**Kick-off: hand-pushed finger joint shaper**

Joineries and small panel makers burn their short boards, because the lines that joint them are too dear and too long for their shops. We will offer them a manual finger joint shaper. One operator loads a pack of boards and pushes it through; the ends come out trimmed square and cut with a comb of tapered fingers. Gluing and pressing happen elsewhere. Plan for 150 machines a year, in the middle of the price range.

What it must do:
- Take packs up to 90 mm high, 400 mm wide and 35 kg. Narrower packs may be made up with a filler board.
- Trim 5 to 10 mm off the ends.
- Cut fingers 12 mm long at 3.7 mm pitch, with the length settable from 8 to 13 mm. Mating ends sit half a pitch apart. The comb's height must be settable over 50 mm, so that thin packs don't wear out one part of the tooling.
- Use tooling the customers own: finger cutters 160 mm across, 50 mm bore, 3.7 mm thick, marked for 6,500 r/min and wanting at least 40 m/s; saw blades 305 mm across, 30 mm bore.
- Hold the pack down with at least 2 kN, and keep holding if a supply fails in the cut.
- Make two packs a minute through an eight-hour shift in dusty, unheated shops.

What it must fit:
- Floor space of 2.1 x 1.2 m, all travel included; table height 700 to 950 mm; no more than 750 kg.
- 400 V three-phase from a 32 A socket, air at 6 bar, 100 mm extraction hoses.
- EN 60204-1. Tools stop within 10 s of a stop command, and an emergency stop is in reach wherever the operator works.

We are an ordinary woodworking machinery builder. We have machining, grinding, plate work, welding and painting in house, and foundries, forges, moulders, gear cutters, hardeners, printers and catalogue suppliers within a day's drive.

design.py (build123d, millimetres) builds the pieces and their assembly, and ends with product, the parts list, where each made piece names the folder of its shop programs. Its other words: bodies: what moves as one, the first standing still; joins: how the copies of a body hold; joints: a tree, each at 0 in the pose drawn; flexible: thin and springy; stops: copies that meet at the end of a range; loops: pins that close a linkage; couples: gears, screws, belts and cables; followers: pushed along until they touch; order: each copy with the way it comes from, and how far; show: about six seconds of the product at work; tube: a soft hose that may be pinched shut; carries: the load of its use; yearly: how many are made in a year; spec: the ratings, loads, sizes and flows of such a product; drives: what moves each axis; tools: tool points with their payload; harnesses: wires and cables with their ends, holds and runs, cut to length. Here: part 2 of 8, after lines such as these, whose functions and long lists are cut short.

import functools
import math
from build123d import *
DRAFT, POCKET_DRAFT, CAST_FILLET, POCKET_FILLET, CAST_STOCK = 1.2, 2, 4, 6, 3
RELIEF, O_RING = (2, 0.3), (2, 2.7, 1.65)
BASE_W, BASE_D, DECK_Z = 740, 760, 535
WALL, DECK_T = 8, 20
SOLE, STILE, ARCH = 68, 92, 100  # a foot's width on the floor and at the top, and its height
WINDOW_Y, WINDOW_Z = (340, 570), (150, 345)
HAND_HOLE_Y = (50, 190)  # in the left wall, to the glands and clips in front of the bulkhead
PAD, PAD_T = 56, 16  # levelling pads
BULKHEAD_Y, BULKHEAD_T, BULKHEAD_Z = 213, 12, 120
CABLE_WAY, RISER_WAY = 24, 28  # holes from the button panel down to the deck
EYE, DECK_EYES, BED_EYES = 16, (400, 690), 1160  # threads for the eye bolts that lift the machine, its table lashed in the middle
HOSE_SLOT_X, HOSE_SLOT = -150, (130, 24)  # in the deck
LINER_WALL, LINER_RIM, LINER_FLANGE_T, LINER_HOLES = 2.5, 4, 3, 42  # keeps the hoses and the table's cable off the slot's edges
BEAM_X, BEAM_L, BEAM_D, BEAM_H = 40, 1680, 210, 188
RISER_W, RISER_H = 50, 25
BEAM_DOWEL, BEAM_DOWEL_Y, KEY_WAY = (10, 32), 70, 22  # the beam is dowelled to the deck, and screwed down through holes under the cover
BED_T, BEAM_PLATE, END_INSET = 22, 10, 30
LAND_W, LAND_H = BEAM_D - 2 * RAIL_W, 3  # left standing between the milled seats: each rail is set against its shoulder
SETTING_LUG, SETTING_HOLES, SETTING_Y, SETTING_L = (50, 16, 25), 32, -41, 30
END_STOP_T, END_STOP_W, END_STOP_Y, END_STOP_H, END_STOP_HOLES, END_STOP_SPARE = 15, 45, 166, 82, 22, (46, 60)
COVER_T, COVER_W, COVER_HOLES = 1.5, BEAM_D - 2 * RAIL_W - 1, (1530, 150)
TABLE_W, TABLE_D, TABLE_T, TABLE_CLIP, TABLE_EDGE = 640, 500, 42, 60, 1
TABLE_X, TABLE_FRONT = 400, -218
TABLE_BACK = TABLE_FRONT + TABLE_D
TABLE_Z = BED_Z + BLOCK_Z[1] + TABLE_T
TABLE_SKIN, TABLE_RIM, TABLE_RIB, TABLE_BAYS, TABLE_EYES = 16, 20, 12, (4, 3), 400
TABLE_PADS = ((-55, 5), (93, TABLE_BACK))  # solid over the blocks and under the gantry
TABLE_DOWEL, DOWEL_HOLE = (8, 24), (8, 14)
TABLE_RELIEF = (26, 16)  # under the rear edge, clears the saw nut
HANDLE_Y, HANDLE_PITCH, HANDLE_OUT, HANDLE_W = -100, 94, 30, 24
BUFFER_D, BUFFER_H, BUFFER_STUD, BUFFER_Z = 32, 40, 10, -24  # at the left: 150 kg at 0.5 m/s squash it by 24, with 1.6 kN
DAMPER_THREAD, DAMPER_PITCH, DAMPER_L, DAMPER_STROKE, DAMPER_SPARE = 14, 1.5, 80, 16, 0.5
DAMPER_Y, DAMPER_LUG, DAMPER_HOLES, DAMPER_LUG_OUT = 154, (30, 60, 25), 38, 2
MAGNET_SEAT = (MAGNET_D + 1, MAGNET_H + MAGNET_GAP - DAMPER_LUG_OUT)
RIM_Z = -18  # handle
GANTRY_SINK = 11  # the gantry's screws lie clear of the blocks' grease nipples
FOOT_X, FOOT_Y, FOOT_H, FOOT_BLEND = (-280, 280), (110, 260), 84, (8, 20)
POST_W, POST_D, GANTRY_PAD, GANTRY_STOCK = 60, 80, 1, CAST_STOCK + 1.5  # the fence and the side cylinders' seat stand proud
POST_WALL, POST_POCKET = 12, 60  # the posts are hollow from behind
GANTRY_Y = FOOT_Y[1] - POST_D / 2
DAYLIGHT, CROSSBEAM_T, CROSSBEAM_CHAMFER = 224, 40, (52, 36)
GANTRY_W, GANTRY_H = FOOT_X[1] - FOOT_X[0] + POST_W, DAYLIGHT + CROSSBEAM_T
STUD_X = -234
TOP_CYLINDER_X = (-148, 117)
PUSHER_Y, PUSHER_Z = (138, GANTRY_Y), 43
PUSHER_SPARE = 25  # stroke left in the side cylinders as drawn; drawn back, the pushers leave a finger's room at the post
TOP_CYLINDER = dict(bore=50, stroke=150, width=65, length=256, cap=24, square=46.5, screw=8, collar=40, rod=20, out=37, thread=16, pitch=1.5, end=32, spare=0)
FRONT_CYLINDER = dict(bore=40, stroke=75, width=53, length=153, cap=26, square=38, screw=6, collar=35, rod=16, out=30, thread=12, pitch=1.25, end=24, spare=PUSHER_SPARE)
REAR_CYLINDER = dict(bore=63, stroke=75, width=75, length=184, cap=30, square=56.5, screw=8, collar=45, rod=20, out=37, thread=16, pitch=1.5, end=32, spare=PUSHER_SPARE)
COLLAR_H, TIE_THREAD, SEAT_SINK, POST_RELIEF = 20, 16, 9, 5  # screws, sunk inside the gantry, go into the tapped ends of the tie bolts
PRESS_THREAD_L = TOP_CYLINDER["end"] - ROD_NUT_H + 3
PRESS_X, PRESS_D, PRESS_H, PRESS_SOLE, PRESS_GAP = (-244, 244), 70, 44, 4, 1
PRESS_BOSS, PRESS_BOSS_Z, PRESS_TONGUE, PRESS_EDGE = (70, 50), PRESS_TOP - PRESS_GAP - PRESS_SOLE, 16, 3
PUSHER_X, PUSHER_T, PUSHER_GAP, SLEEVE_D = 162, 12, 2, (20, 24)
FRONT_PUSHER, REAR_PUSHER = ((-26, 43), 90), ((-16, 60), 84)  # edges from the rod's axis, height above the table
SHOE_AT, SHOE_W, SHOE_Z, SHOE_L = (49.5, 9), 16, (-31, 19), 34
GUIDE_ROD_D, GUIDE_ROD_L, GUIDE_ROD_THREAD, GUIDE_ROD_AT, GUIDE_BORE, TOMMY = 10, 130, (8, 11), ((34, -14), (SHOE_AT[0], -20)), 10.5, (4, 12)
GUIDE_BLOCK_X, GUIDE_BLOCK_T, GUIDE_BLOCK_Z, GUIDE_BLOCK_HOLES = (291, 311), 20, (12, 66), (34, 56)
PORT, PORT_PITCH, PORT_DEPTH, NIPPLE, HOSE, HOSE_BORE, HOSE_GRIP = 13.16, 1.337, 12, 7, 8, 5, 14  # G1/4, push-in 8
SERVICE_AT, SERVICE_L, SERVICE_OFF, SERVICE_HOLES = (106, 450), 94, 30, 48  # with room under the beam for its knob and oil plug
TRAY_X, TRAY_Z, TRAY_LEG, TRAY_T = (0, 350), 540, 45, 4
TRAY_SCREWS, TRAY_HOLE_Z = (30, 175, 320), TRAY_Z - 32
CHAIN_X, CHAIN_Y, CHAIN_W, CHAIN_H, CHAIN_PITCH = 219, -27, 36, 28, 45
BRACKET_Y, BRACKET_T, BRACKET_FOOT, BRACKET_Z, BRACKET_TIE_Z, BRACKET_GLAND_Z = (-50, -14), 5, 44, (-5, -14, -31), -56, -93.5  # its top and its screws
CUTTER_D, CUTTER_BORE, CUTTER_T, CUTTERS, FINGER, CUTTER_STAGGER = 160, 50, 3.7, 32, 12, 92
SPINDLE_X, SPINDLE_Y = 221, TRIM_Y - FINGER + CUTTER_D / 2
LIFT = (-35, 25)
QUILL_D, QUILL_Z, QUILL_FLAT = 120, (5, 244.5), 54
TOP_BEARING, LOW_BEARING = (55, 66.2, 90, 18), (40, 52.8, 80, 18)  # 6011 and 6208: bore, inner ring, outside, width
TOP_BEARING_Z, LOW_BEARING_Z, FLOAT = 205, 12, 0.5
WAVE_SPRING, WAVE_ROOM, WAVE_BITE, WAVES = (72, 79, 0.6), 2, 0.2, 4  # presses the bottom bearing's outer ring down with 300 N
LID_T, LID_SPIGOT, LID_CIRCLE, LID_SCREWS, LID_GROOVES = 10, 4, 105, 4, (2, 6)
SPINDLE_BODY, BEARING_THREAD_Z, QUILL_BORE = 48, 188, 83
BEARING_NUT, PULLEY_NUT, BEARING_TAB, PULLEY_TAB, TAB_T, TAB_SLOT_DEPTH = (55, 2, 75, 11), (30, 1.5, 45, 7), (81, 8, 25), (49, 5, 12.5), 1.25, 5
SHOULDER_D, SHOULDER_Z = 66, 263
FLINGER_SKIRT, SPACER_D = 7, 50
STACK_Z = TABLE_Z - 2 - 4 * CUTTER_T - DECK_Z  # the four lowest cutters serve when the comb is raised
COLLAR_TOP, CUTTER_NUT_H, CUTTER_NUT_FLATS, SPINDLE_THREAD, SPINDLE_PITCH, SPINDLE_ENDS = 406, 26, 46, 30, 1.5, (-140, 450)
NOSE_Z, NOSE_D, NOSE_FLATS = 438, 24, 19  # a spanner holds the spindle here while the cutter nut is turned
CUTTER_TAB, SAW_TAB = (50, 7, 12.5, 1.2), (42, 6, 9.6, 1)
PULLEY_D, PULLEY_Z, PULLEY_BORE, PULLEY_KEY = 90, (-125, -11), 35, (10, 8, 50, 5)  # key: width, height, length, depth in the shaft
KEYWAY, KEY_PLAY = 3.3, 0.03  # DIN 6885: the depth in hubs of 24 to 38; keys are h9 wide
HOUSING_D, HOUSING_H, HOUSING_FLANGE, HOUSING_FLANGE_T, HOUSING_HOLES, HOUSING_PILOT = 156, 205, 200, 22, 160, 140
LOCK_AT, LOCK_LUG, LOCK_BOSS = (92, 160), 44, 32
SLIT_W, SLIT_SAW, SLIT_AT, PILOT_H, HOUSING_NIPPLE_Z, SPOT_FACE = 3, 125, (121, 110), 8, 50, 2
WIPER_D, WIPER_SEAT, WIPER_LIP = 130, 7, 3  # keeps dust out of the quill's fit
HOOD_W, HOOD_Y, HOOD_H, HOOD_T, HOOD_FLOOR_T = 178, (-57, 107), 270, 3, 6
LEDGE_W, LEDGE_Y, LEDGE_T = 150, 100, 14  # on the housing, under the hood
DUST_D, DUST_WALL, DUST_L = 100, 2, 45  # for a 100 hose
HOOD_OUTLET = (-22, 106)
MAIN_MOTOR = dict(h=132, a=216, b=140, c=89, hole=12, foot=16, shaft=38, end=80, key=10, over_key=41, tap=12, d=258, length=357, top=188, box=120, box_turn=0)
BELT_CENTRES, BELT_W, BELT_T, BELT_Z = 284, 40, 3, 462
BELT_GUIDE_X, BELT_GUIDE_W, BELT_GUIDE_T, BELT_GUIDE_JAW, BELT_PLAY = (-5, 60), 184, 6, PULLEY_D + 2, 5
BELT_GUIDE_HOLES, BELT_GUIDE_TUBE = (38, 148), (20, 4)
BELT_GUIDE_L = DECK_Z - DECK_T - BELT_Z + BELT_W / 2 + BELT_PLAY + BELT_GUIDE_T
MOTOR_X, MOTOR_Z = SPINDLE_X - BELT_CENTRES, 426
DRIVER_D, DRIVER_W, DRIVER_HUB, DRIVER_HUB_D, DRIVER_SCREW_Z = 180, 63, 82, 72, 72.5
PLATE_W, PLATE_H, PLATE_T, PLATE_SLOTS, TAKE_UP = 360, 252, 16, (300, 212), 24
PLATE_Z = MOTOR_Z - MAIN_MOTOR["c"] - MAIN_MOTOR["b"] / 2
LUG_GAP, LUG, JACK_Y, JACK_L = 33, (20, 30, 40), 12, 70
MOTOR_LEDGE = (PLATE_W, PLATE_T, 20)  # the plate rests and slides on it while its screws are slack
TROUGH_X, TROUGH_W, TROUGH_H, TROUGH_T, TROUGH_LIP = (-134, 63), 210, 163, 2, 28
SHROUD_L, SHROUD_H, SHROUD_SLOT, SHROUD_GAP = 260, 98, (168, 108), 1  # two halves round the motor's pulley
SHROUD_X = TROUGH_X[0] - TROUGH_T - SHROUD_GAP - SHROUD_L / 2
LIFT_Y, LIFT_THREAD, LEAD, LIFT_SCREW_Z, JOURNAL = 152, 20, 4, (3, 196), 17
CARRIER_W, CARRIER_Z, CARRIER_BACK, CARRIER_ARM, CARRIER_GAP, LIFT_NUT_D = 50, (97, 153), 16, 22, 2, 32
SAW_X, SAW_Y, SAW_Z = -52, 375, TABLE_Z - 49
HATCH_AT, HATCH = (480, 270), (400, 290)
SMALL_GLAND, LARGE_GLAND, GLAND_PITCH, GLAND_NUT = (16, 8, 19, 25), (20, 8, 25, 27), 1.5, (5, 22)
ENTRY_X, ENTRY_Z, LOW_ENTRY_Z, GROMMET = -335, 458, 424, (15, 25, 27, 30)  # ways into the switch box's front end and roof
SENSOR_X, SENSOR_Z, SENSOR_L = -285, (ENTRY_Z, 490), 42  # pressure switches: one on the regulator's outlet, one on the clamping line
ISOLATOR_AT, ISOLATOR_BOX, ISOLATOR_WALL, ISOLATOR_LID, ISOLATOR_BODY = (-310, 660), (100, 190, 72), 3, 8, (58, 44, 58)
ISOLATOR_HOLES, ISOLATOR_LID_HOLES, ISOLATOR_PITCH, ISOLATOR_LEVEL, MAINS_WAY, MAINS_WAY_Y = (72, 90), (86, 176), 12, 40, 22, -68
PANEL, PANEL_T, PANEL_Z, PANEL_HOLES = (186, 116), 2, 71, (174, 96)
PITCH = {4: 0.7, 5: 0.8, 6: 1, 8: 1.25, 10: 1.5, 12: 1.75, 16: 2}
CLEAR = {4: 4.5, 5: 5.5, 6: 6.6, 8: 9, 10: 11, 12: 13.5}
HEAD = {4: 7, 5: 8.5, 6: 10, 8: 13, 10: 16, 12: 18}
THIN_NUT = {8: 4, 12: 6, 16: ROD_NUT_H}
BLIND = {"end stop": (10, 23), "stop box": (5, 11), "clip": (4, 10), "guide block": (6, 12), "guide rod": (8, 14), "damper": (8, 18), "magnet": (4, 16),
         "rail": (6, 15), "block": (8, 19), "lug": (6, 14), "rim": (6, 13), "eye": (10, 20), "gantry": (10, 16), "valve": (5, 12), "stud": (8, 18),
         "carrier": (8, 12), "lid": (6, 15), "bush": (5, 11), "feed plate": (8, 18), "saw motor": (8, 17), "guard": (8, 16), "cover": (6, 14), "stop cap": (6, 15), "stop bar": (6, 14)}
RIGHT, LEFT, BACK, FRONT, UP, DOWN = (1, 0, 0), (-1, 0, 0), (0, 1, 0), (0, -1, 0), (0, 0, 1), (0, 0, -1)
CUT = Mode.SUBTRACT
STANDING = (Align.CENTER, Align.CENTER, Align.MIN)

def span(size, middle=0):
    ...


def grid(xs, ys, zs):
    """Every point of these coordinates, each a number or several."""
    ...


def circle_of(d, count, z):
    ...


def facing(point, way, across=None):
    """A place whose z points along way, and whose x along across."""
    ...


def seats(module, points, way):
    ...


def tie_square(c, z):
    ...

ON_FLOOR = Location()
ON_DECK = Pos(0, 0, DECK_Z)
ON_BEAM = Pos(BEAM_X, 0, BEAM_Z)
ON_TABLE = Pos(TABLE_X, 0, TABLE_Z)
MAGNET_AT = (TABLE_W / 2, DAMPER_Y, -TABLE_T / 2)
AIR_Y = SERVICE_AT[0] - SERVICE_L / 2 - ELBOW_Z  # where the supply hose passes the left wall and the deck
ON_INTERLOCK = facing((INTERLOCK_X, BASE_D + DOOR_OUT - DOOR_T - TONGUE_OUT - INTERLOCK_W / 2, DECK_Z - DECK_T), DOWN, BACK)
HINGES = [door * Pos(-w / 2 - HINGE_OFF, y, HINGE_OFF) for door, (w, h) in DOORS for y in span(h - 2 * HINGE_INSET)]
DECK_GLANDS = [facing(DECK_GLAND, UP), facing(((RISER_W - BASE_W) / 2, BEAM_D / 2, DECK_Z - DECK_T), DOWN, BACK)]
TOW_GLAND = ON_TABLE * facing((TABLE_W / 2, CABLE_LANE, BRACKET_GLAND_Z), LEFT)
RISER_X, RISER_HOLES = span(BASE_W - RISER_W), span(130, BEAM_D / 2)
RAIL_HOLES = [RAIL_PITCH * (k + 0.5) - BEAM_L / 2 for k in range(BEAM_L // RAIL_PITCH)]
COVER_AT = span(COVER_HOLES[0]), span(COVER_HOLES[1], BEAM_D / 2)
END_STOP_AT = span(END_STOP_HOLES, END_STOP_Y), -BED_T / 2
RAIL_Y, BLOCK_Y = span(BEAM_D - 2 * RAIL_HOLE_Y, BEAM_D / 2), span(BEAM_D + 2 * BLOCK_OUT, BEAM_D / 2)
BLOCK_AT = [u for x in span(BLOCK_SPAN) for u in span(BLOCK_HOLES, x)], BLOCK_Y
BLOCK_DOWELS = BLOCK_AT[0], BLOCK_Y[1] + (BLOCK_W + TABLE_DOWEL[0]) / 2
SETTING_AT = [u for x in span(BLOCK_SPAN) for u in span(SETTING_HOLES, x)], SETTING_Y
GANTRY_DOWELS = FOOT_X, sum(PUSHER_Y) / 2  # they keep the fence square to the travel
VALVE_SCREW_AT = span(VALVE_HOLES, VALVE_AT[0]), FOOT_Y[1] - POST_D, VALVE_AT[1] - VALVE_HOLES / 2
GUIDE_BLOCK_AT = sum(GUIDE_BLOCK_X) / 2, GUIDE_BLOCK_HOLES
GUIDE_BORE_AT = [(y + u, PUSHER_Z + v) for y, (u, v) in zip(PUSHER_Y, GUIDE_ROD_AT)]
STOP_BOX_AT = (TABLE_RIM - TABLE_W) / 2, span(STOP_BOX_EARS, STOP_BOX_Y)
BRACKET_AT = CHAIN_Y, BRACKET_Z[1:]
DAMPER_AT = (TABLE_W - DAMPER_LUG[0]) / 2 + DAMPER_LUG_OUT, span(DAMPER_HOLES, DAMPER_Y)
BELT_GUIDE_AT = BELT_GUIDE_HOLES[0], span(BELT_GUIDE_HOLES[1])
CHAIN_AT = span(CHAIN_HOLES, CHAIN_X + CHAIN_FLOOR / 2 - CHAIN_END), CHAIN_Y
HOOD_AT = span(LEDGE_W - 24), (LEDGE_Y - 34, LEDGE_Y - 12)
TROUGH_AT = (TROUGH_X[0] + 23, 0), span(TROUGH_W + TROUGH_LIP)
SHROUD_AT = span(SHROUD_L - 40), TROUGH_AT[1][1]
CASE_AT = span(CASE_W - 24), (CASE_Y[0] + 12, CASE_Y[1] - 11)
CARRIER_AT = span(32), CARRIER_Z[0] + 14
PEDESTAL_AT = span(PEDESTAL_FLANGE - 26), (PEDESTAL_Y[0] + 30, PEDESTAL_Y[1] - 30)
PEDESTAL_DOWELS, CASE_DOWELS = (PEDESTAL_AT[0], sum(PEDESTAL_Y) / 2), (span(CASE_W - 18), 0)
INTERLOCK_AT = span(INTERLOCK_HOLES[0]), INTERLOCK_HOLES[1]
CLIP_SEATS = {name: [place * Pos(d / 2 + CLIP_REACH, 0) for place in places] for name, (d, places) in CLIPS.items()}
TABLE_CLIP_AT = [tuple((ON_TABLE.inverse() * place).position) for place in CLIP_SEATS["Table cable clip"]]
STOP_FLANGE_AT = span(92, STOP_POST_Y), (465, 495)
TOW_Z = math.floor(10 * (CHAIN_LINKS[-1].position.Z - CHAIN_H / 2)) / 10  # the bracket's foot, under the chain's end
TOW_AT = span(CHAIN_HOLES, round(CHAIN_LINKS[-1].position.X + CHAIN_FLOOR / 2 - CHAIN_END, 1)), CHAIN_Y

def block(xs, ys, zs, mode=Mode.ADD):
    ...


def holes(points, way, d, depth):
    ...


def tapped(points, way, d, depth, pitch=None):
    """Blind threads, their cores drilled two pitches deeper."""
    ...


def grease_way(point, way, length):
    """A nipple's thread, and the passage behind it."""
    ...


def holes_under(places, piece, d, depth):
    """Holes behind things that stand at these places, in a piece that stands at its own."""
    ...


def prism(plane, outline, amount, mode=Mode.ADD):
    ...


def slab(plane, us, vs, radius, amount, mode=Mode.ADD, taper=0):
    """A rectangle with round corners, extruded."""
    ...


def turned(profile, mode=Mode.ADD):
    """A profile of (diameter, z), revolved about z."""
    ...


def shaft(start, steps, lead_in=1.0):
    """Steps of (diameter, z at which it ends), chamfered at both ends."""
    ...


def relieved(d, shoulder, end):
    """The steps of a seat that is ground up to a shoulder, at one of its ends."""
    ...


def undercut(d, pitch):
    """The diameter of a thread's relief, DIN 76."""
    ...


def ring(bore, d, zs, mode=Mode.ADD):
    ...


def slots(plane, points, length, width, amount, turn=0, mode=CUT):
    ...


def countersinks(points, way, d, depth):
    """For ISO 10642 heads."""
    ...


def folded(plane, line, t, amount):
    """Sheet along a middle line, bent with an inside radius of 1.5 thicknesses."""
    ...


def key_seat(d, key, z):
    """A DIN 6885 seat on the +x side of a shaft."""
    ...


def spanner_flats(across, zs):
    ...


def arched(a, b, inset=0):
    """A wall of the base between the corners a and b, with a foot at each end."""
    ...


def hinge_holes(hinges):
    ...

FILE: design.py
def make_left_wall():
    with BuildPart() as wall:
        prism(Plane.YZ, arched(0, BASE_D, WALL), WALL)
        slab(Plane.YZ, *map(span, HATCH, HATCH_AT), 8, WALL, CUT)
        slab(Plane.YZ, HAND_HOLE_Y, WINDOW_Z, 5, WALL, CUT)
        holes(grid(0, *STOP_FLANGE_AT), RIGHT, 8, WALL)
        holes(grid(0, SERVICE_AT[0], span(SERVICE_HOLES, SERVICE_AT[1] - 10)), RIGHT, 5, WALL)
        holes([(0, AIR_Y, SERVICE_AT[1])], RIGHT, 2 * HOSE, WALL)
        holes([(0, p.Y, p.Z) for p in hinge_holes(HINGES[:2])], RIGHT, 5, WALL)
    return wall.part


def make_right_wall():
    with BuildPart() as wall:
        prism(Plane.YZ, arched(0, BASE_D, WALL), WALL)
        slab(Plane.YZ, WINDOW_Y, WINDOW_Z, 5, WALL, CUT)
    return wall.part


def stile_plate():
    prism(Plane.XZ.offset(-WALL / 2), [(0, 0), (SOLE, 0), (STILE, ARCH), (STILE, DECK_Z), (0, DECK_Z)], WALL)


def make_rear_stile():
    with BuildPart() as stile:
        stile_plate()
    return stile.part


def make_hinge_stile():
    with BuildPart() as stile:
        stile_plate()
        holes([(BASE_W / 2 - p.X, -WALL / 2, p.Z) for p in hinge_holes(HINGES[2:])], BACK, 5, WALL)
    return stile.part


def make_deck():
    with BuildPart() as deck:
        block(span(BASE_W - 2 * WALL), (WALL, BASE_D - WALL), (-DECK_T, 0))
        block(span(BASE_W - 2 * STILE), (BASE_D - WALL, BASE_D), (-DECK_T, 0))
        holes([(SPINDLE_X, SPINDLE_Y, 0)], DOWN, HOUSING_PILOT, DECK_T)
        holes(grid(span(HOUSING_HOLES, SPINDLE_X), span(HOUSING_HOLES, SPINDLE_Y), 0), DOWN, CLEAR[12], DECK_T)
        holes(grid(RISER_X, RISER_HOLES, 0), DOWN, 12, DECK_T)
        holes(grid(RISER_X, BEAM_DOWEL_Y, 0), DOWN, BEAM_DOWEL[0], DECK_T)
        with Locations(ISOLATOR_AT):
            holes(grid(*map(span, ISOLATOR_HOLES), 0), DOWN, 4, DECK_T)
            holes([(0, MAINS_WAY_Y, 0)], DOWN, MAINS_WAY, DECK_T)
        holes(grid(span(DECK_EYES[0]), DECK_EYES[1], 0), DOWN, EYE, DECK_T)
        with Locations((SPINDLE_X, SPINDLE_Y)):
            holes(grid((*TROUGH_AT[0], *(SHROUD_X + x for x in SHROUD_AT[0])), TROUGH_AT[1], 0), DOWN, 6, DECK_T)
            holes(grid(*BELT_GUIDE_AT, 0), DOWN, 10, DECK_T)
        with Locations((SPINDLE_X, SPINDLE_Y + LIFT_Y)):
            holes(grid(*CASE_AT, 0), DOWN, 8, DECK_T)
            holes(grid(*CASE_DOWELS, 0), DOWN, 6, DECK_T)
        with Locations((SAW_X, SAW_Y)):
            holes(grid(*PEDESTAL_AT, 0), DOWN, 10, DECK_T)
            holes(grid(*PEDESTAL_DOWELS, 0), DOWN, 8, DECK_T)
        holes_under(DECK_GLANDS, ON_DECK, SMALL_GLAND[0], DECK_T)  # M16x1.5
        holes_under(CLIP_SEATS["Cable clip"][:-1] + seats(ON_INTERLOCK, grid(*INTERLOCK_AT, 0), UP), ON_DECK, 4, DECK_T)
        slots(Plane.XY, [(HOSE_SLOT_X, AIR_Y)], *HOSE_SLOT, -DECK_T)
        holes(grid(HOSE_SLOT_X, span(LINER_HOLES, AIR_Y), 0), DOWN, 4, DECK_T)
    return deck.part


def make_slot_liner():  # the deck's underside on z = 0
    under, height = Plane.XY.offset(-LINER_FLANGE_T), LINER_FLANGE_T + DECK_T + 1
    with BuildPart() as liner:
        slots(under, [(0, 0)], *(size + 2 * LINER_RIM for size in HOSE_SLOT), LINER_FLANGE_T, mode=Mode.ADD)
        slots(under, [(0, 0)], LINER_HOLES + 12, 12, LINER_FLANGE_T, 90, Mode.ADD)
        slots(under, [(0, 0)], *(size - 0.6 for size in HOSE_SLOT), height, mode=Mode.ADD)
        slots(under, [(0, 0)], *(size - 2 * LINER_WALL for size in HOSE_SLOT), height)
        for end, radius in ((0, LINER_FLANGE_T), (-1, 1.5)):
            fillet(liner.faces().sort_by(Axis.Z)[end].inner_wires()[0].edges(), radius)
        holes(grid(0, span(LINER_HOLES), 0), DOWN, CLEAR[4], LINER_FLANGE_T)
    return liner.part


def make_bulkhead():  # carries the main motor
    with BuildPart() as bulkhead:
        block(span(BASE_W - 2 * WALL), (0, BULKHEAD_T), (0, DECK_Z - DECK_T - BULKHEAD_Z))
        holes(grid(span(PLATE_SLOTS[0], MOTOR_X), 0, span(PLATE_SLOTS[1], PLATE_Z - BULKHEAD_Z)), BACK, 12, BULKHEAD_T)
        slab(Plane.XZ, (ENTRY_X - 15, SENSOR_X + 15), (LOW_ENTRY_Z - BULKHEAD_Z - 15, SENSOR_Z[1] - BULKHEAD_Z + 12), 12, -BULKHEAD_T, CUT)  # control cables and hoses
    return bulkhead.part


def make_foot_pad():
    with BuildPart() as pad:
        Box(PAD, PAD, PAD_T, align=STANDING)
        holes([(0, 0, 0)], UP, 16, PAD_T)
    return pad.part


def make_tension_lug():
    with BuildPart() as lug:
        block((0, LUG[0]), (0, LUG[1]), span(LUG[2]))
        holes([(0, JACK_Y, 0)], RIGHT, 12, LUG[0])
    return lug.part


def make_motor_ledge():
    with BuildPart() as ledge:
        block(span(MOTOR_LEDGE[0]), (0, MOTOR_LEDGE[1]), (-MOTOR_LEDGE[2], 0))
    return ledge.part


# Beam


def beam_screw_points(z):
    return grid([x - BEAM_X for x in RISER_X], RISER_HOLES, z)


def make_beam_bed():
    with BuildPart() as bed:
        block(span(BEAM_L), (WALL, BEAM_D - WALL), (-BED_T, 0))
        block(span(BEAM_L), span(LAND_W, BEAM_D / 2), (0, LAND_H))
        for x, way in zip(span(BEAM_L), (RIGHT, LEFT)):
            tapped(grid(x, *END_STOP_AT), way, *BLIND["end stop"])
        tapped(grid(RAIL_HOLES, RAIL_Y, 0) + grid(*COVER_AT, LAND_H), DOWN, *BLIND["rail"])
        holes(grid(span(BED_EYES), BEAM_D / 2, LAND_H), DOWN, EYE, BED_T + LAND_H)  # under the cover
        holes(beam_screw_points(LAND_H), DOWN, KEY_WAY, BED_T + LAND_H)
    return bed.part


def make_beam_web():
    with BuildPart() as web:
        Box(BEAM_L, WALL, BEAM_H, align=STANDING)
    return web.part


def make_beam_floor():
    with BuildPart() as floor:
        block(span(BEAM_L), (WALL, BEAM_D - WALL), (0, BEAM_PLATE))
        holes([(RISER_X[0] - BEAM_X, BEAM_D / 2, 0)], UP, CABLE_WAY, BEAM_PLATE)
        holes(beam_screw_points(0), UP, CLEAR[12], BEAM_PLATE)
        holes_under(CLIP_SEATS["Cable clip"][-1:], ON_BEAM, 4, BEAM_PLATE)
    return floor.part


def diaphragm():
    block(span(BEAM_PLATE), (WALL, BEAM_D - WALL), (BEAM_PLATE, BEAM_H - BED_T))


def make_beam_rib():
    with BuildPart() as rib:
        diaphragm()
        holes([(-BEAM_PLATE / 2, BEAM_D / 2, PANEL_Z)], RIGHT, 2 * CABLE_WAY, BEAM_PLATE)
    return rib.part


def make_right_beam_end():
    with BuildPart() as end:
        diaphragm()
    return end.part


def make_left_beam_end():  # open for the buttons
    with BuildPart() as end:
        diaphragm()
        slab(Plane.YZ.offset(-BEAM_PLATE / 2), span(PANEL[0] - 36, BEAM_D / 2), span(PANEL[1] - 18, PANEL_Z), 5, BEAM_PLATE, CUT)
        holes(grid(-BEAM_PLATE / 2, span(PANEL_HOLES[0], BEAM_D / 2), span(PANEL_HOLES[1], PANEL_Z)), RIGHT, 5, BEAM_PLATE)
    return end.part


def make_riser():
    with BuildPart() as riser:
        block(span(RISER_W), (0, BEAM_D), (0, RISER_H))
        holes(grid(0, RISER_HOLES, 0), UP, CLEAR[12], RISER_H)
        holes([(0, BEAM_DOWEL_Y, 0)], UP, BEAM_DOWEL[0], DOWEL_HOLE[1])
        holes([(0, BEAM_D / 2, 0)], UP, RISER_WAY, RISER_H)
    return riser.part


def make_bed_cover():
    with BuildPart() as cover:
        block(span(BEAM_L - 2), span(COVER_W, BEAM_D / 2), (0, COVER_T))
        holes(grid(*COVER_AT, 0), UP, CLEAR[6], COVER_T)
    return cover.part


def make_end_stop():  # bright flat bar
    with BuildPart() as stop:
        block(span(END_STOP_T), span(END_STOP_W), (-BED_T, END_STOP_H))
        holes(grid(-END_STOP_T / 2, span(END_STOP_HOLES), END_STOP_AT[1]), RIGHT, CLEAR[10], END_STOP_T)
        holes(grid(-END_STOP_T / 2, 0, END_STOP_SPARE), RIGHT, CLEAR[6], END_STOP_T)
    return stop.part


# Table and gantry


def table_outline():
    left, right = span(TABLE_W)
    return [(left + TABLE_CLIP, TABLE_FRONT), (right - TABLE_CLIP, TABLE_FRONT), (right, TABLE_FRONT + TABLE_CLIP),
            (right, TABLE_BACK), (left, TABLE_BACK), (left, TABLE_FRONT + TABLE_CLIP)]


def table_bays():
    """The hollows between the ribs and the pads"""
    inner = TABLE_W - 2 * TABLE_RIM, TABLE_D - TABLE_RELIEF[0] - 2 * TABLE_RIM
    pitch = [(size + TABLE_RIB) / bays for size, bays in zip(inner, TABLE_BAYS)]
    with BuildPart() as bays:
        with BuildSketch(Plane.XY.offset(-TABLE_T - CAST_STOCK)) as mouths:
            Polygon(*table_outline(), align=None)
            offset(amount=-TABLE_RIM)
            with Locations((0, TABLE_FRONT + TABLE_RIM + inner[1] / 2)), GridLocations(*pitch, *TABLE_BAYS):
                rooms = Rectangle(pitch[0] - TABLE_RIB, pitch[1] - TABLE_RIB, mode=Mode.PRIVATE)
            add(rooms, mode=Mode.INTERSECT)
            for front, back in TABLE_PADS:
                with Locations(*grid(span(inner[0] + TABLE_RIB - pitch[0]), front, 0)):
                    Rectangle(pitch[0], back - front, align=(Align.CENTER, Align.MIN), mode=CUT)
            fillet(mouths.vertices(), 2 * CAST_FILLET)
        extrude(amount=TABLE_T + CAST_STOCK - TABLE_SKIN, taper=POCKET_DRAFT)
        fillet(bays.edges().group_by(Axis.Z)[-1], CAST_FILLET)
    return bays.part


def make_table():
    (left, right), bays = span(TABLE_W), table_bays()
    with BuildPart() as table:
        prism(Plane.XY.offset(-TABLE_T), table_outline(), TABLE_T)
        chamfer(table.edges().group_by(Axis.Z)[-1], TABLE_EDGE)
        add(bays, mode=CUT)
        block((left, right), (TABLE_BACK - TABLE_RELIEF[0], TABLE_BACK), (-TABLE_T, TABLE_RELIEF[1] - TABLE_T), CUT)
        tapped(grid(*BLOCK_AT, -TABLE_T), UP, *BLIND["block"])
        tapped(grid(*SETTING_AT, -TABLE_T), UP, *BLIND["lug"])
        holes(grid(*BLOCK_DOWELS, -TABLE_T), UP, *DOWEL_HOLE)
        holes(grid(FOOT_X, PUSHER_Y, 0), DOWN, CLEAR[10], TABLE_T)
        holes(grid(FOOT_X, PUSHER_Y, -TABLE_T), UP, HEAD[10] + 2, GANTRY_SINK)
        tapped(grid(*STOP_BOX_AT, -TABLE_T), UP, *BLIND["stop box"])
        tapped(TABLE_CLIP_AT, UP, *BLIND["clip"])
        holes(grid(*GANTRY_DOWELS, 0), DOWN, *DOWEL_HOLE)
        tapped([(left, END_STOP_Y, BUFFER_Z), *grid(left, span(HANDLE_PITCH, HANDLE_Y), RIM_Z)], RIGHT, *BLIND["rim"])
        tapped(grid(right, *BRACKET_AT), LEFT, *BLIND["rim"])
        tapped(grid(*DAMPER_AT, -TABLE_T), UP, *BLIND["damper"])
        holes([MAGNET_AT], LEFT, *MAGNET_SEAT)
        tapped([MAGNET_AT], LEFT, *BLIND["magnet"])
        tapped(grid(span(TABLE_EYES), TABLE_BACK, (TABLE_RELIEF[1] - TABLE_T) / 2), FRONT, *BLIND["eye"])  # for eye bolts
    return table.part


def make_setting_lug():
    with BuildPart() as lug:
        Box(*SETTING_LUG)
        holes([(0, -SETTING_LUG[1] / 2, 0)], BACK, 8, SETTING_LUG[1])
        holes(grid(span(SETTING_HOLES), 0, -SETTING_LUG[2] / 2), UP, CLEAR[6], SETTING_LUG[2])
    return lug.part


def make_damper_lug():  # its face on x = 0 meets the end stop
    length, width, height = DAMPER_LUG
    with BuildPart() as lug:
        block((-length, 0), span(width), span(height))
        holes([(0, 0, 0)], LEFT, DAMPER_THREAD, length)  # M14x1.5
        countersinks(grid(-length / 2, span(DAMPER_HOLES), -height / 2), UP, 8, height)
    return lug.part


def gantry_outline():
    """At the parting, with stock on the soles, the top and the two pads."""
    (run, rise), (inner, outer) = CROSSBEAM_CHAMFER, span(POST_W - 2 * GANTRY_PAD, FOOT_X[1])
    sole, top, proud = -GANTRY_STOCK, GANTRY_H + GANTRY_STOCK, GANTRY_PAD + GANTRY_STOCK

    def pad(x):
        return [(x + proud, sole), (x + proud, FOOT_H), (x, FOOT_H + proud)]

    return [(-outer, sole), *pad(-inner), (-inner, DAYLIGHT), (inner, DAYLIGHT), (inner, sole), *pad(outer),
            (outer, top - rise), (outer - run, top), (run - outer, top), (-outer, top - rise)]


def gantry_casting():
    """Parted at the posts' front."""
    (toe, back), front = FOOT_Y, FOOT_Y[1] - POST_D
    instep = [(toe, FOOT_H - 2), (front, FOOT_H)]
    with BuildPart() as casting:
        with BuildSketch(Plane.XZ.offset(-front)) as outline:
            Polygon(*gantry_outline(), align=None)
            fillet(outline.vertices(), CAST_FILLET)
        for y in (toe, back):
            extrude(outline.sketch, amount=front - y, taper=DRAFT)
        with BuildSketch(Plane.YZ) as side:
            Polygon((0, 0), (toe, 0), *instep, (front, 2 * GANTRY_H), (0, 2 * GANTRY_H), align=None)
            for corner, radius in zip(instep, FOOT_BLEND):
                fillet(side.vertices().sort_by_distance(corner)[0], radius)
        extrude(side.sketch, amount=GANTRY_W, both=True, mode=CUT)
        for x in FOOT_X:
            slab(Plane.XZ.offset(-back), span(POST_W - 2 * POST_WALL, x), (FOOT_H + POST_WALL, DAYLIGHT - POST_WALL), 3 * CAST_FILLET, POST_POCKET, CUT, POCKET_DRAFT)
        fillet(casting.edges().filter_by_position(Axis.Y, *span(1, back - POST_POCKET)), POCKET_FILLET)
    return casting.part


def cylinder_seat(c, thickness):
    """Holes for a cylinder that stands on z = 0 and points to +z: collar, rod nut and four screws (ISO mounting)."""
    holes([(0, 0, 0)], UP, c["collar"], COLLAR_H + 1)
    holes([(0, 0, 0)], UP, 2 * c["thread"], thickness)
    holes(tie_square(c, 0), UP, CLEAR[c["screw"]], thickness)


def make_gantry():
    casting = gantry_casting()
    with BuildPart() as gantry:
        add(casting)
        block(span(GANTRY_W), FOOT_Y, (0, GANTRY_H), Mode.INTERSECT)
        block((FOOT_X[0] + POST_W / 2, FOOT_X[1] - POST_W / 2 + POST_RELIEF), FOOT_Y, (0, FOOT_H + 2 * GANTRY_STOCK), CUT)  # the fence, and a seat for the side cylinders' screws
        tapped(grid(FOOT_X, PUSHER_Y, 0), UP, *BLIND["gantry"])
        holes(grid(*GANTRY_DOWELS, 0), UP, *DOWEL_HOLE)
        for y, c in zip(PUSHER_Y, (FRONT_CYLINDER, REAR_CYLINDER)):
            with Locations(facing((GANTRY_W / 2, y, PUSHER_Z), LEFT)):
                cylinder_seat(c, POST_W)
        with Locations(*[facing((x, GANTRY_Y, GANTRY_H), DOWN) for x in TOP_CYLINDER_X]):
            cylinder_seat(TOP_CYLINDER, CROSSBEAM_T)
            holes(tie_square(TOP_CYLINDER, CROSSBEAM_T), DOWN, HEAD[8] + 1, SEAT_SINK)
        holes([(GANTRY_W / 2, *GUIDE_BORE_AT[0])], LEFT, GUIDE_BORE, POST_W)
        tapped(grid(GUIDE_BLOCK_AT[0], FOOT_Y[1], GUIDE_BLOCK_AT[1]), FRONT, *BLIND["guide block"])
        tapped(grid(*VALVE_SCREW_AT), BACK, *BLIND["valve"])
        tapped([(STUD_X, GANTRY_Y, GANTRY_H)], DOWN, *BLIND["stud"])
    return gantry.part


def pressure_beam_casting():
    top, (left, right) = PRESS_BOSS_Z + CAST_STOCK, PRESS_X
    ridges = sorted((u, z) for x in TOP_CYLINDER_X for width, z in zip(PRESS_BOSS, (PRESS_H, top)) for u in span(width, x))
    with BuildPart() as casting:
        with BuildSketch(Plane.XY.offset(-CAST_STOCK)) as outline:
            pressure_outline(0)
            fillet(outline.vertices(), 5)
        extrude(amount=top + 2 * CAST_STOCK, taper=DRAFT)
        with BuildSketch(Plane.XZ) as front:
            Polygon((left, PRESS_H), *ridges, (right, PRESS_H), (right, 2 * top), (left, 2 * top), align=None)
            fillet(front.vertices().filter_by_position(Axis.X, left + 1, right - 1), CAST_FILLET)
        extrude(amount=PRESS_D, both=True, mode=CUT)
        back = casting.faces().filter_by(lambda face: face.bounding_box().min.Z > PRESS_H - 1)
        fillet([edge for face in casting.faces() if face not in back for edge in face.edges() if edge in back.edges()], PRESS_EDGE)
    return casting.part


def make_pressure_beam():
    casting = pressure_beam_casting()
    with BuildPart() as beam:
        add(casting)
        block(PRESS_X, span(PRESS_D), (0, PRESS_BOSS_Z), Mode.INTERSECT)
        tapped(grid(TOP_CYLINDER_X, 0, PRESS_BOSS_Z), DOWN, TOP_CYLINDER["thread"], PRESS_THREAD_L, TOP_CYLINDER["pitch"])  # rod thread M16x1.5
    return beam.part


def pressure_outline(inset):
    """The beam from above, notched for the rear pusher's stroke."""
    (left, right), (front, back) = (PRESS_X[0] + inset, PRESS_X[1] - inset), span(PRESS_D - 2 * inset)
    notch, tongue = PUSHER_X - PUSHER_SPARE - 4 - inset, PRESS_TONGUE - PRESS_D / 2 - inset
    Polygon((left, front), (right, front), (right, tongue), (notch, tongue), (notch, back), (left, back), align=None)


def make_pressure_sole():
    with BuildPart() as sole:
        with BuildSketch() as outline:
            pressure_outline(2)
            fillet(outline.vertices(), 3)
        extrude(amount=PRESS_SOLE)
    return sole.part


def pusher_plate(edges, height):
    slab(Plane.XY, edges, (PUSHER_GAP - PUSHER_Z, height - PUSHER_Z), 4, -PUSHER_T)


def make_front_pusher():
    with BuildPart() as pusher:
        pusher_plate(*FRONT_PUSHER)
        holes([(*GUIDE_ROD_AT[0], 0)], DOWN, GUIDE_ROD_THREAD[0], PUSHER_T)
    return pusher.part


def make_rear_pusher():
    with BuildPart() as pusher:
        pusher_plate(*REAR_PUSHER)
        holes([(*SHOE_AT, 0)], DOWN, 8, PUSHER_T)
    return pusher.part


def rod_shoulder(c):
    """From a cylinder's mounting face, as drawn."""
    return c["out"] + c["stroke"] - c["spare"]


def sleeve_length(c):
    return GANTRY_W / 2 - rod_shoulder(c) - THIN_NUT[c["thread"]] - PUSHER_X - PUSHER_T


def rod_sleeve(c, d):
    Cylinder(d / 2, sleeve_length(c), align=STANDING)
    tapped([(0, 0, sleeve_length(c))], DOWN, c["thread"], c["end"], c["pitch"])


def make_front_sleeve():  # rod end M12x1.25
    with BuildPart() as sleeve:
        rod_sleeve(FRONT_CYLINDER, SLEEVE_D[0])
    return sleeve.part


def make_rear_sleeve():  # rod end M16x1.5
    with BuildPart() as sleeve:
        rod_sleeve(REAR_CYLINDER, SLEEVE_D[1])
    return sleeve.part


def make_pusher_shoe():  # carries the rear pusher's guide rod, and is swung on its screw to line that up
    with BuildPart() as shoe:
        block(span(SHOE_W, SHOE_AT[0]), SHOE_Z, (0, SHOE_L))
        holes([(*SHOE_AT, 0)], UP, CLEAR[8], SHOE_L)
        tapped([(*GUIDE_ROD_AT[1], SHOE_L)], DOWN, *BLIND["guide rod"])
    return shoe.part


def make_guide_rod():
    d, length = GUIDE_ROD_THREAD
    with BuildPart() as rod:
        shaft(-length, [(d, -RELIEF[0]), (undercut(d, PITCH[d]), 0), (GUIDE_ROD_D, GUIDE_ROD_L)])
        holes([(GUIDE_ROD_D / 2, 0, TOMMY[1])], LEFT, TOMMY[0], GUIDE_ROD_D)
    return rod.part


def make_guide_block():
    with BuildPart() as guide:
        block(GUIDE_BLOCK_X, (FOOT_Y[1], FOOT_Y[1] + GUIDE_BLOCK_T), GUIDE_BLOCK_Z)
        holes([(GUIDE_BLOCK_X[0], *GUIDE_BORE_AT[1])], RIGHT, GUIDE_BORE, POST_W)
        countersinks(grid(GUIDE_BLOCK_AT[0], FOOT_Y[1] + GUIDE_BLOCK_T, GUIDE_BLOCK_AT[1]), FRONT, 6, GUIDE_BLOCK_T)
    return guide.part


def make_chain_tray():
    with BuildPart() as tray:
        block(TRAY_X, (0, TRAY_LEG), (0, TRAY_T))
        block(TRAY_X, (0, TRAY_T), (0, TRAY_LEG))
        holes(grid(TRAY_SCREWS, TRAY_Z - TRAY_HOLE_Z, 0), UP, CLEAR[6], TRAY_T)
        holes(grid([sum(TRAY_X) - x for x in CHAIN_AT[0]], 0, -CHAIN_Y), BACK, 4, TRAY_T)
    return tray.part


def bracket_line():
    x, low = (TABLE_W + BRACKET_T) / 2, TOW_Z - TABLE_Z - BRACKET_T / 2
    return [(x, BRACKET_Z[0]), (x, low), (TABLE_W / 2 + BRACKET_FOOT, low)]


def make_chain_bracket():  # its foot carries the chain's end; the hoses are tied to its upright, and a gland in it clamps the cable
    with BuildPart() as bracket:
        folded(Plane.XZ.offset(-BRACKET_Y[1]), bracket_line(), BRACKET_T, BRACKET_Y[1] - BRACKET_Y[0])
        holes(grid(TABLE_W / 2, *BRACKET_AT), RIGHT, CLEAR[6], BRACKET_T)
        holes_under([TOW_GLAND], ON_TABLE, SMALL_GLAND[0], BRACKET_T)  # M16x1.5
        holes_under(seats(ON_FLOOR, grid(*TOW_AT, TOW_Z), UP), ON_TABLE, CLEAR[4], BRACKET_T)
    return bracket.part

# Cutter spindle


def spindle_steps():
    pulley, low, top = PULLEY_Z[1] + 2, LOW_BEARING_Z + LOW_BEARING[3], TOP_BEARING_Z + 2 * TOP_BEARING[3]
    return [(PULLEY_NUT[0], PULLEY_Z[0]), (undercut(*PULLEY_NUT[:2]), PULLEY_Z[0] + 3),  # KM 6 thread
            *relieved(PULLEY_BORE - 0.02, pulley, pulley),  # keyed shaft 35
            *relieved(LOW_BEARING[0] + 0.01, low, low),  # shaft seat 6208
            (SPINDLE_BODY, BEARING_THREAD_Z),
            (BEARING_NUT[0], TOP_BEARING_Z - 1), (undercut(*BEARING_NUT[:2]), TOP_BEARING_Z + 3),  # KM 11 thread
            *relieved(TOP_BEARING[0] + 0.01, top, top),  # shaft seat 6011
            (SHOULDER_D, SHOULDER_Z),
            *relieved(CUTTER_BORE - 0.02, SHOULDER_Z, COLLAR_TOP - 5),
            (undercut(SPINDLE_THREAD, SPINDLE_PITCH), COLLAR_TOP - 2), (SPINDLE_THREAD, NOSE_Z), (NOSE_D, SPINDLE_ENDS[1])]


def tab_slot(tab, start, end):
    """A washer's slot along a thread: floor, width, length and middle."""
    width = tab[1] + 1
    return tab[2] - 0.5, width, end - start + width, (start + end) / 2


def tab_seat(floor, width, length, middle):
    slots(Plane.YZ.offset(floor), [(0, middle)], length, width, TAB_SLOT_DEPTH, 90)


def spindle_slots():
    return [tab_slot(PULLEY_TAB, SPINDLE_ENDS[0], PULLEY_Z[0]), tab_slot(BEARING_TAB, BEARING_THREAD_Z, TOP_BEARING_Z), tab_slot(CUTTER_TAB, COLLAR_TOP, NOSE_Z)]


def make_spindle():
    with BuildPart() as spindle:
        shaft(SPINDLE_ENDS[0], spindle_steps(), SPINDLE_PITCH)
        chamfer(spindle.edges().filter_by(GeomType.CIRCLE).sort_by_distance((SPINDLE_THREAD / 2, 0, NOSE_Z))[0], SPINDLE_PITCH)
        spanner_flats(NOSE_FLATS, (NOSE_Z, SPINDLE_ENDS[1]))
        key_seat(PULLEY_BORE, PULLEY_KEY, sum(PULLEY_Z) / 2)
        for slot in spindle_slots():
            tab_seat(*slot)
    return spindle.part


def quill_profile():  # housing seats 6208, floating, and 6011
    (low, high), d, free = QUILL_Z, QUILL_D - 0.04, LOW_BEARING_Z + LOW_BEARING[3] + WAVE_ROOM
    return [(LOW_BEARING[2], low + 1), (LOW_BEARING[2] + 1, low), (d - 2, low), (d, low + 3), (d, high), (TOP_BEARING[2] + 1, high), (TOP_BEARING[2], high - 1),
            (TOP_BEARING[2], TOP_BEARING_Z), (QUILL_BORE, TOP_BEARING_Z), (QUILL_BORE, BEARING_THREAD_Z), (72, BEARING_THREAD_Z - 8), (72, free), (LOW_BEARING[2], free)]


def make_quill():
    with BuildPart() as quill:
        turned(quill_profile())
        block(span(QUILL_D), (QUILL_FLAT, QUILL_D), CARRIER_Z, CUT)
        tapped(grid(CARRIER_AT[0], QUILL_FLAT, CARRIER_AT[1]), FRONT, *BLIND["carrier"])
        tapped(circle_of(LID_CIRCLE, LID_SCREWS, QUILL_Z[1]), DOWN, *BLIND["lid"])
        tapped(circle_of(LID_CIRCLE, LID_SCREWS, QUILL_Z[0]), UP, *BLIND["lid"])
    return quill.part


def bearing_lid(bore, seat, spigot):
    turned([(bore, 0), (seat - 12, 0), (seat - 12, -spigot), (seat - 0.1, -spigot), (seat - 0.1, 0), (QUILL_D - 1, 0), (QUILL_D - 1, LID_T), (bore, LID_T)])
    for z in LID_GROOVES:
        ring(bore, bore + 4, (z, z + 2), CUT)  # grease grooves
    holes(circle_of(LID_CIRCLE, LID_SCREWS, 0), UP, CLEAR[6], LID_T)
    holes(circle_of(LID_CIRCLE, LID_SCREWS, LID_T), DOWN, HEAD[6] + 1, 6)


def make_top_lid():
    with BuildPart() as lid:
        bearing_lid(SHOULDER_D + 0.6, TOP_BEARING[2], LID_SPIGOT)
        ring(76, 84, (LID_T, LID_T + 6))  # labyrinth lip
    return lid.part


def make_bottom_lid():
    with BuildPart() as lid:
        bearing_lid(SPACER_D + 0.6, LOW_BEARING[2], LOW_BEARING_Z - FLOAT - QUILL_Z[0])
    return lid.part


def make_flinger():  # carries the cutters and closes the labyrinth
    top = STACK_Z - SHOULDER_Z
    with BuildPart() as flinger:
        turned([(CUTTER_BORE, 0), (86, 0), (86, -FLINGER_SKIRT), (100, -FLINGER_SKIRT), (100, top - 4), (90, top), (CUTTER_BORE, top)])
    return flinger.part


def make_cutter_collar():
    height = COLLAR_TOP - STACK_Z - CUTTERS * CUTTER_T
    with BuildPart() as collar:
        turned([(CUTTER_BORE, 0), (80, 0), (80, 6), (62, height), (31, height), (31, height - 4), (CUTTER_BORE, height - 4)])
    return collar.part


def make_cutter_nut():  # M30x1.5, left-hand
    return make_nut(SPINDLE_THREAD, CUTTER_NUT_H, CUTTER_NUT_FLATS)


def make_pulley_spacer():
    with BuildPart() as spacer:
        ring(LOW_BEARING[0] + 0.05, SPACER_D, (0, LOW_BEARING_Z - PULLEY_Z[1]))
    return spacer.part


def make_spindle_pulley():  # a long plain drum, which slides through the belt as the quill is lifted
    length = PULLEY_Z[1] - PULLEY_Z[0]
    with BuildPart() as pulley:
        ring(PULLEY_BORE, PULLEY_D, (0, length))
        chamfer(pulley.edges().filter_by(GeomType.CIRCLE), 1)
        block((0, PULLEY_BORE / 2 + KEYWAY), span(PULLEY_KEY[0]), (0, length), CUT)  # keyed hub 35
    return pulley.part


def motor_pulley_profile(stock=0):
    """With stock, as it is cast: the hub solid, the rim drafted from its middle."""
    middle, bore, rim = BELT_Z - MOTOR_Z, 0 if stock else MAIN_MOTOR["shaft"], DRIVER_D - 20
    (low, high), web, crown = span(DRIVER_W + 2 * stock, middle), span(16, middle), span(30, middle)
    face = ([(DRIVER_D + 2 * stock, low), (DRIVER_D + 2 * stock + 2, middle), (DRIVER_D + 2 * stock, high)] if stock else
            [(DRIVER_D - 1.2, low), (DRIVER_D, crown[0]), (DRIVER_D, crown[1]), (DRIVER_D - 1.2, high)])

    def recess(floor, hub, edge):
        flare = 2 * math.tan(math.radians(POCKET_DRAFT))
        return [(DRIVER_HUB_D - flare * abs(hub - floor), hub), (DRIVER_HUB_D, floor), (rim - 2, floor), (rim - 2 + flare * abs(edge - floor), edge)]

    return [(bore, -stock), *recess(web[0], -stock, low), *face, *recess(web[1], DRIVER_HUB + stock, high)[::-1], (bore, DRIVER_HUB + stock)]


def motor_pulley_blank(stock=0):
    with BuildPart() as blank:
        turned(motor_pulley_profile(stock))
        fillet([edge for edge in blank.edges().filter_by(GeomType.CIRCLE) if round(2 * edge.radius, 3) in (DRIVER_HUB_D, DRIVER_D - 22)], POCKET_FILLET)
    return blank.part


def make_motor_pulley():
    blank = motor_pulley_blank()
    with BuildPart() as pulley:
        add(blank)
        block(span(MAIN_MOTOR["key"]), (0, MAIN_MOTOR["shaft"] / 2 + KEYWAY), (0, DRIVER_HUB), CUT)  # keyed hub 38
        holes([(0, 0, DRIVER_SCREW_Z)], BACK, 8, DRIVER_HUB_D / 2)  # the set screw bears on the key
    return pulley.part


def make_motor_plate():
    with BuildPart() as plate:
        slab(Plane.XZ, span(PLATE_W), span(PLATE_H), 8, -PLATE_T)
        slots(Plane.XZ, grid(*map(span, PLATE_SLOTS), 0), TAKE_UP + CLEAR[12], CLEAR[12], -PLATE_T)
        holes(grid(span(MAIN_MOTOR["a"]), 0, span(MAIN_MOTOR["b"])), BACK, 10, PLATE_T)  # IEC 132S base
    return plate.part


def make_belt_guide_plate():  # one lies over the belt and one under it, all along its wrap on the drum
    with BuildPart() as plate:
        slab(Plane.XY, BELT_GUIDE_X, span(BELT_GUIDE_W), 8, BELT_GUIDE_T)
        slots(Plane.XY, [(-BELT_GUIDE_JAW / 2, 0)], 2 * BELT_GUIDE_JAW, BELT_GUIDE_JAW, BELT_GUIDE_T)
        fillet(plate.edges().filter_by(Axis.Z).group_by(Axis.X)[0].sort_by(Axis.Y)[1:-1], 3)
        holes(grid(*BELT_GUIDE_AT, 0), UP, BELT_GUIDE_TUBE[0] + 0.2, BELT_GUIDE_T)
    return plate.part


def make_belt_guide_pillar():
    d, wall = BELT_GUIDE_TUBE
    with BuildPart() as pillar:
        ring(d - 2 * wall, d, (-BELT_GUIDE_L, 0))
    return pillar.part


def trough_line():
    (a, b), top, low = span(TROUGH_W - TROUGH_T), -TROUGH_T / 2, TROUGH_T / 2 - TROUGH_H
    return [(a - TROUGH_LIP, top), (a, top), (a, low), (b, low), (b, top), (b + TROUGH_LIP, top)]


def make_belt_guard():
    with BuildPart() as guard:
        folded(Plane.YZ.offset(TROUGH_X[0]), trough_line(), TROUGH_T, TROUGH_X[1] - TROUGH_X[0])
        holes(grid(*TROUGH_AT, 0), DOWN, CLEAR[6], TROUGH_T)
    return guard.part


def guard_wall(low, high):
    with BuildPart() as wall:
        slab(Plane.YZ, span(TROUGH_W), (low, high), 2.5 * TROUGH_T, TROUGH_T)
    return wall.part


def make_belt_guard_end():
    return guard_wall(-TROUGH_H, -TROUGH_T)


def make_belt_guard_step():  # closes the trough under the belt
    return guard_wall(-TROUGH_H, 2.5 * TROUGH_T - SHROUD_H)


def shroud_line():
    low, (side, lip) = TROUGH_T / 2 - SHROUD_H, trough_line()[-2:]
    return [(SHROUD_GAP / 2, low), (side[0], low), side, lip]


def make_pulley_guard():  # the rear half comes off for a change of belt
    with BuildPart() as guard:
        folded(Plane.YZ.offset(-SHROUD_L / 2), shroud_line(), TROUGH_T, SHROUD_L)
        slots(Plane.XY.offset(-SHROUD_H), [(0, 0)], *SHROUD_SLOT, TROUGH_T)  # round the motor's bearing boss
        holes(grid(*SHROUD_AT, 0), DOWN, CLEAR[6], TROUGH_T)
    return guard.part


def make_pulley_guard_end():
    return guard_wall(-SHROUD_H, -TROUGH_T)


def spindle_housing_casting():
    """Parted through the axis, with stock on both ends and on the clamping lug; its bore is cored."""
    low, high, lean = -PILOT_H - CAST_STOCK, HOUSING_H + CAST_STOCK, math.tan(math.radians(DRAFT)) * HOUSING_FLANGE / 2
    ends = [(-HOUSING_FLANGE, low + lean), (0, low - lean), (HOUSING_FLANGE, low + lean), (HOUSING_FLANGE, high - lean), (0, high + lean), (-HOUSING_FLANGE, high - lean)]
    wings = [(span(HOUSING_FLANGE + 2 * lean), (-CAST_STOCK - lean, HOUSING_FLANGE_T + lean), 4, span(HOUSING_FLANGE)),  # flange
             ((QUILL_D / 2, LOCK_AT[0] + LOCK_BOSS / 2), span(LOCK_BOSS, LOCK_AT[1]), 10, span(LOCK_LUG + 4)),  # lug
             (span(LEDGE_W), (HOUSING_H - LEDGE_T - lean, high + 15), 6, (-LEDGE_Y,))]  # ledge
    with BuildPart() as casting:
        with Locations(Location((0, 0, low - 15), (0, 0, -45))):
            Cylinder(HOUSING_D / 2, high - low + 40, align=STANDING)
        for xs, zs, radius, depths in wings:
            for depth in depths:
                slab(Plane.XZ, xs, zs, radius, depth, taper=DRAFT)
        barrel = casting.faces().filter_by(GeomType.CYLINDER).sort_by(SortBy.AREA)[-2:]  # under and over the flange
        roots = [edge for face in casting.faces() if face not in barrel for edge in face.edges() if not edge.is_closed]
        fillet([edge for edge in barrel.edges() if edge in roots], CAST_FILLET)
        prism(Plane.YZ.offset(-HOUSING_FLANGE), ends, 2 * HOUSING_FLANGE, Mode.INTERSECT)
    return casting.part


def housing_window():
    """It guides the carrier, and so keeps the quill from turning."""
    return span(CARRIER_W + 0.2), (CARRIER_Z[0] + LIFT[0] - CARRIER_GAP, CARRIER_Z[1] + LIFT[1] + CARRIER_GAP)


def window_reliefs():
    (left, right), (low, high) = housing_window()
    return grid((left + 3, right - 3), HOUSING_D / 2, (low + 3, high - 3))


def make_spindle_housing():
    casting = spindle_housing_casting()
    with BuildPart() as housing:
        add(casting)
        turned([(QUILL_D, -PILOT_H), (HOUSING_PILOT - 2, -PILOT_H), (HOUSING_PILOT - 0.1, 2 - PILOT_H), (HOUSING_PILOT - 0.1, 0), (2 * HOUSING_FLANGE, 0),
                (2 * HOUSING_FLANGE, HOUSING_H), (QUILL_D, HOUSING_H)], Mode.INTERSECT)
        slots(Plane.XZ.offset(-SLIT_W / 2), [(SLIT_AT[0], HOUSING_H)], 2 * (HOUSING_H - SLIT_AT[1]) + SLIT_SAW, SLIT_SAW, SLIT_W, 90)  # clamping slit
        holes([(LOCK_AT[0], LOCK_LUG / 2, LOCK_AT[1])], BACK, 22, LOCK_LUG)
        holes([(LOCK_AT[0], 0, LOCK_AT[1])], BACK, CLEAR[12], LOCK_LUG)
        holes([(LOCK_AT[0], 0, LOCK_AT[1])], FRONT, 12, LOCK_LUG)
        block(housing_window()[0], (0, HOUSING_D), housing_window()[1], CUT)
        holes(window_reliefs(), FRONT, 10, HOUSING_D / 2)
        holes([(0, 0, HOUSING_H)], DOWN, WIPER_D, WIPER_SEAT)
        holes(grid(*HOOD_AT, HOUSING_H), DOWN, 6, LEDGE_T + 3)
        holes(grid(span(HOUSING_HOLES), span(HOUSING_HOLES), 0), UP, 12, HOUSING_FLANGE_T + 3)
        grease_way((SPOT_FACE - HOUSING_D / 2, 0, HOUSING_NIPPLE_Z), RIGHT, HOUSING_D / 4)
        holes([(-HOUSING_D / 2, 0, HOUSING_NIPPLE_Z)], RIGHT, 12, SPOT_FACE)
    return housing.part


# Cutter hood


def hood_line():
    (a, b), back = span(HOOD_W - HOOD_T), HOOD_Y[1] - HOOD_T / 2
    return [(a, HOOD_Y[0]), (a, back), (b, back), (b, HOOD_Y[0])]


def make_hood():
    with BuildPart() as hood:
        folded(Plane.XY, hood_line(), HOOD_T, HOOD_H)
        holes([(HOOD_OUTLET[0], HOOD_Y[1], HOOD_OUTLET[1])], FRONT, DUST_D - 2 * DUST_WALL, HOOD_T)
    return hood.part
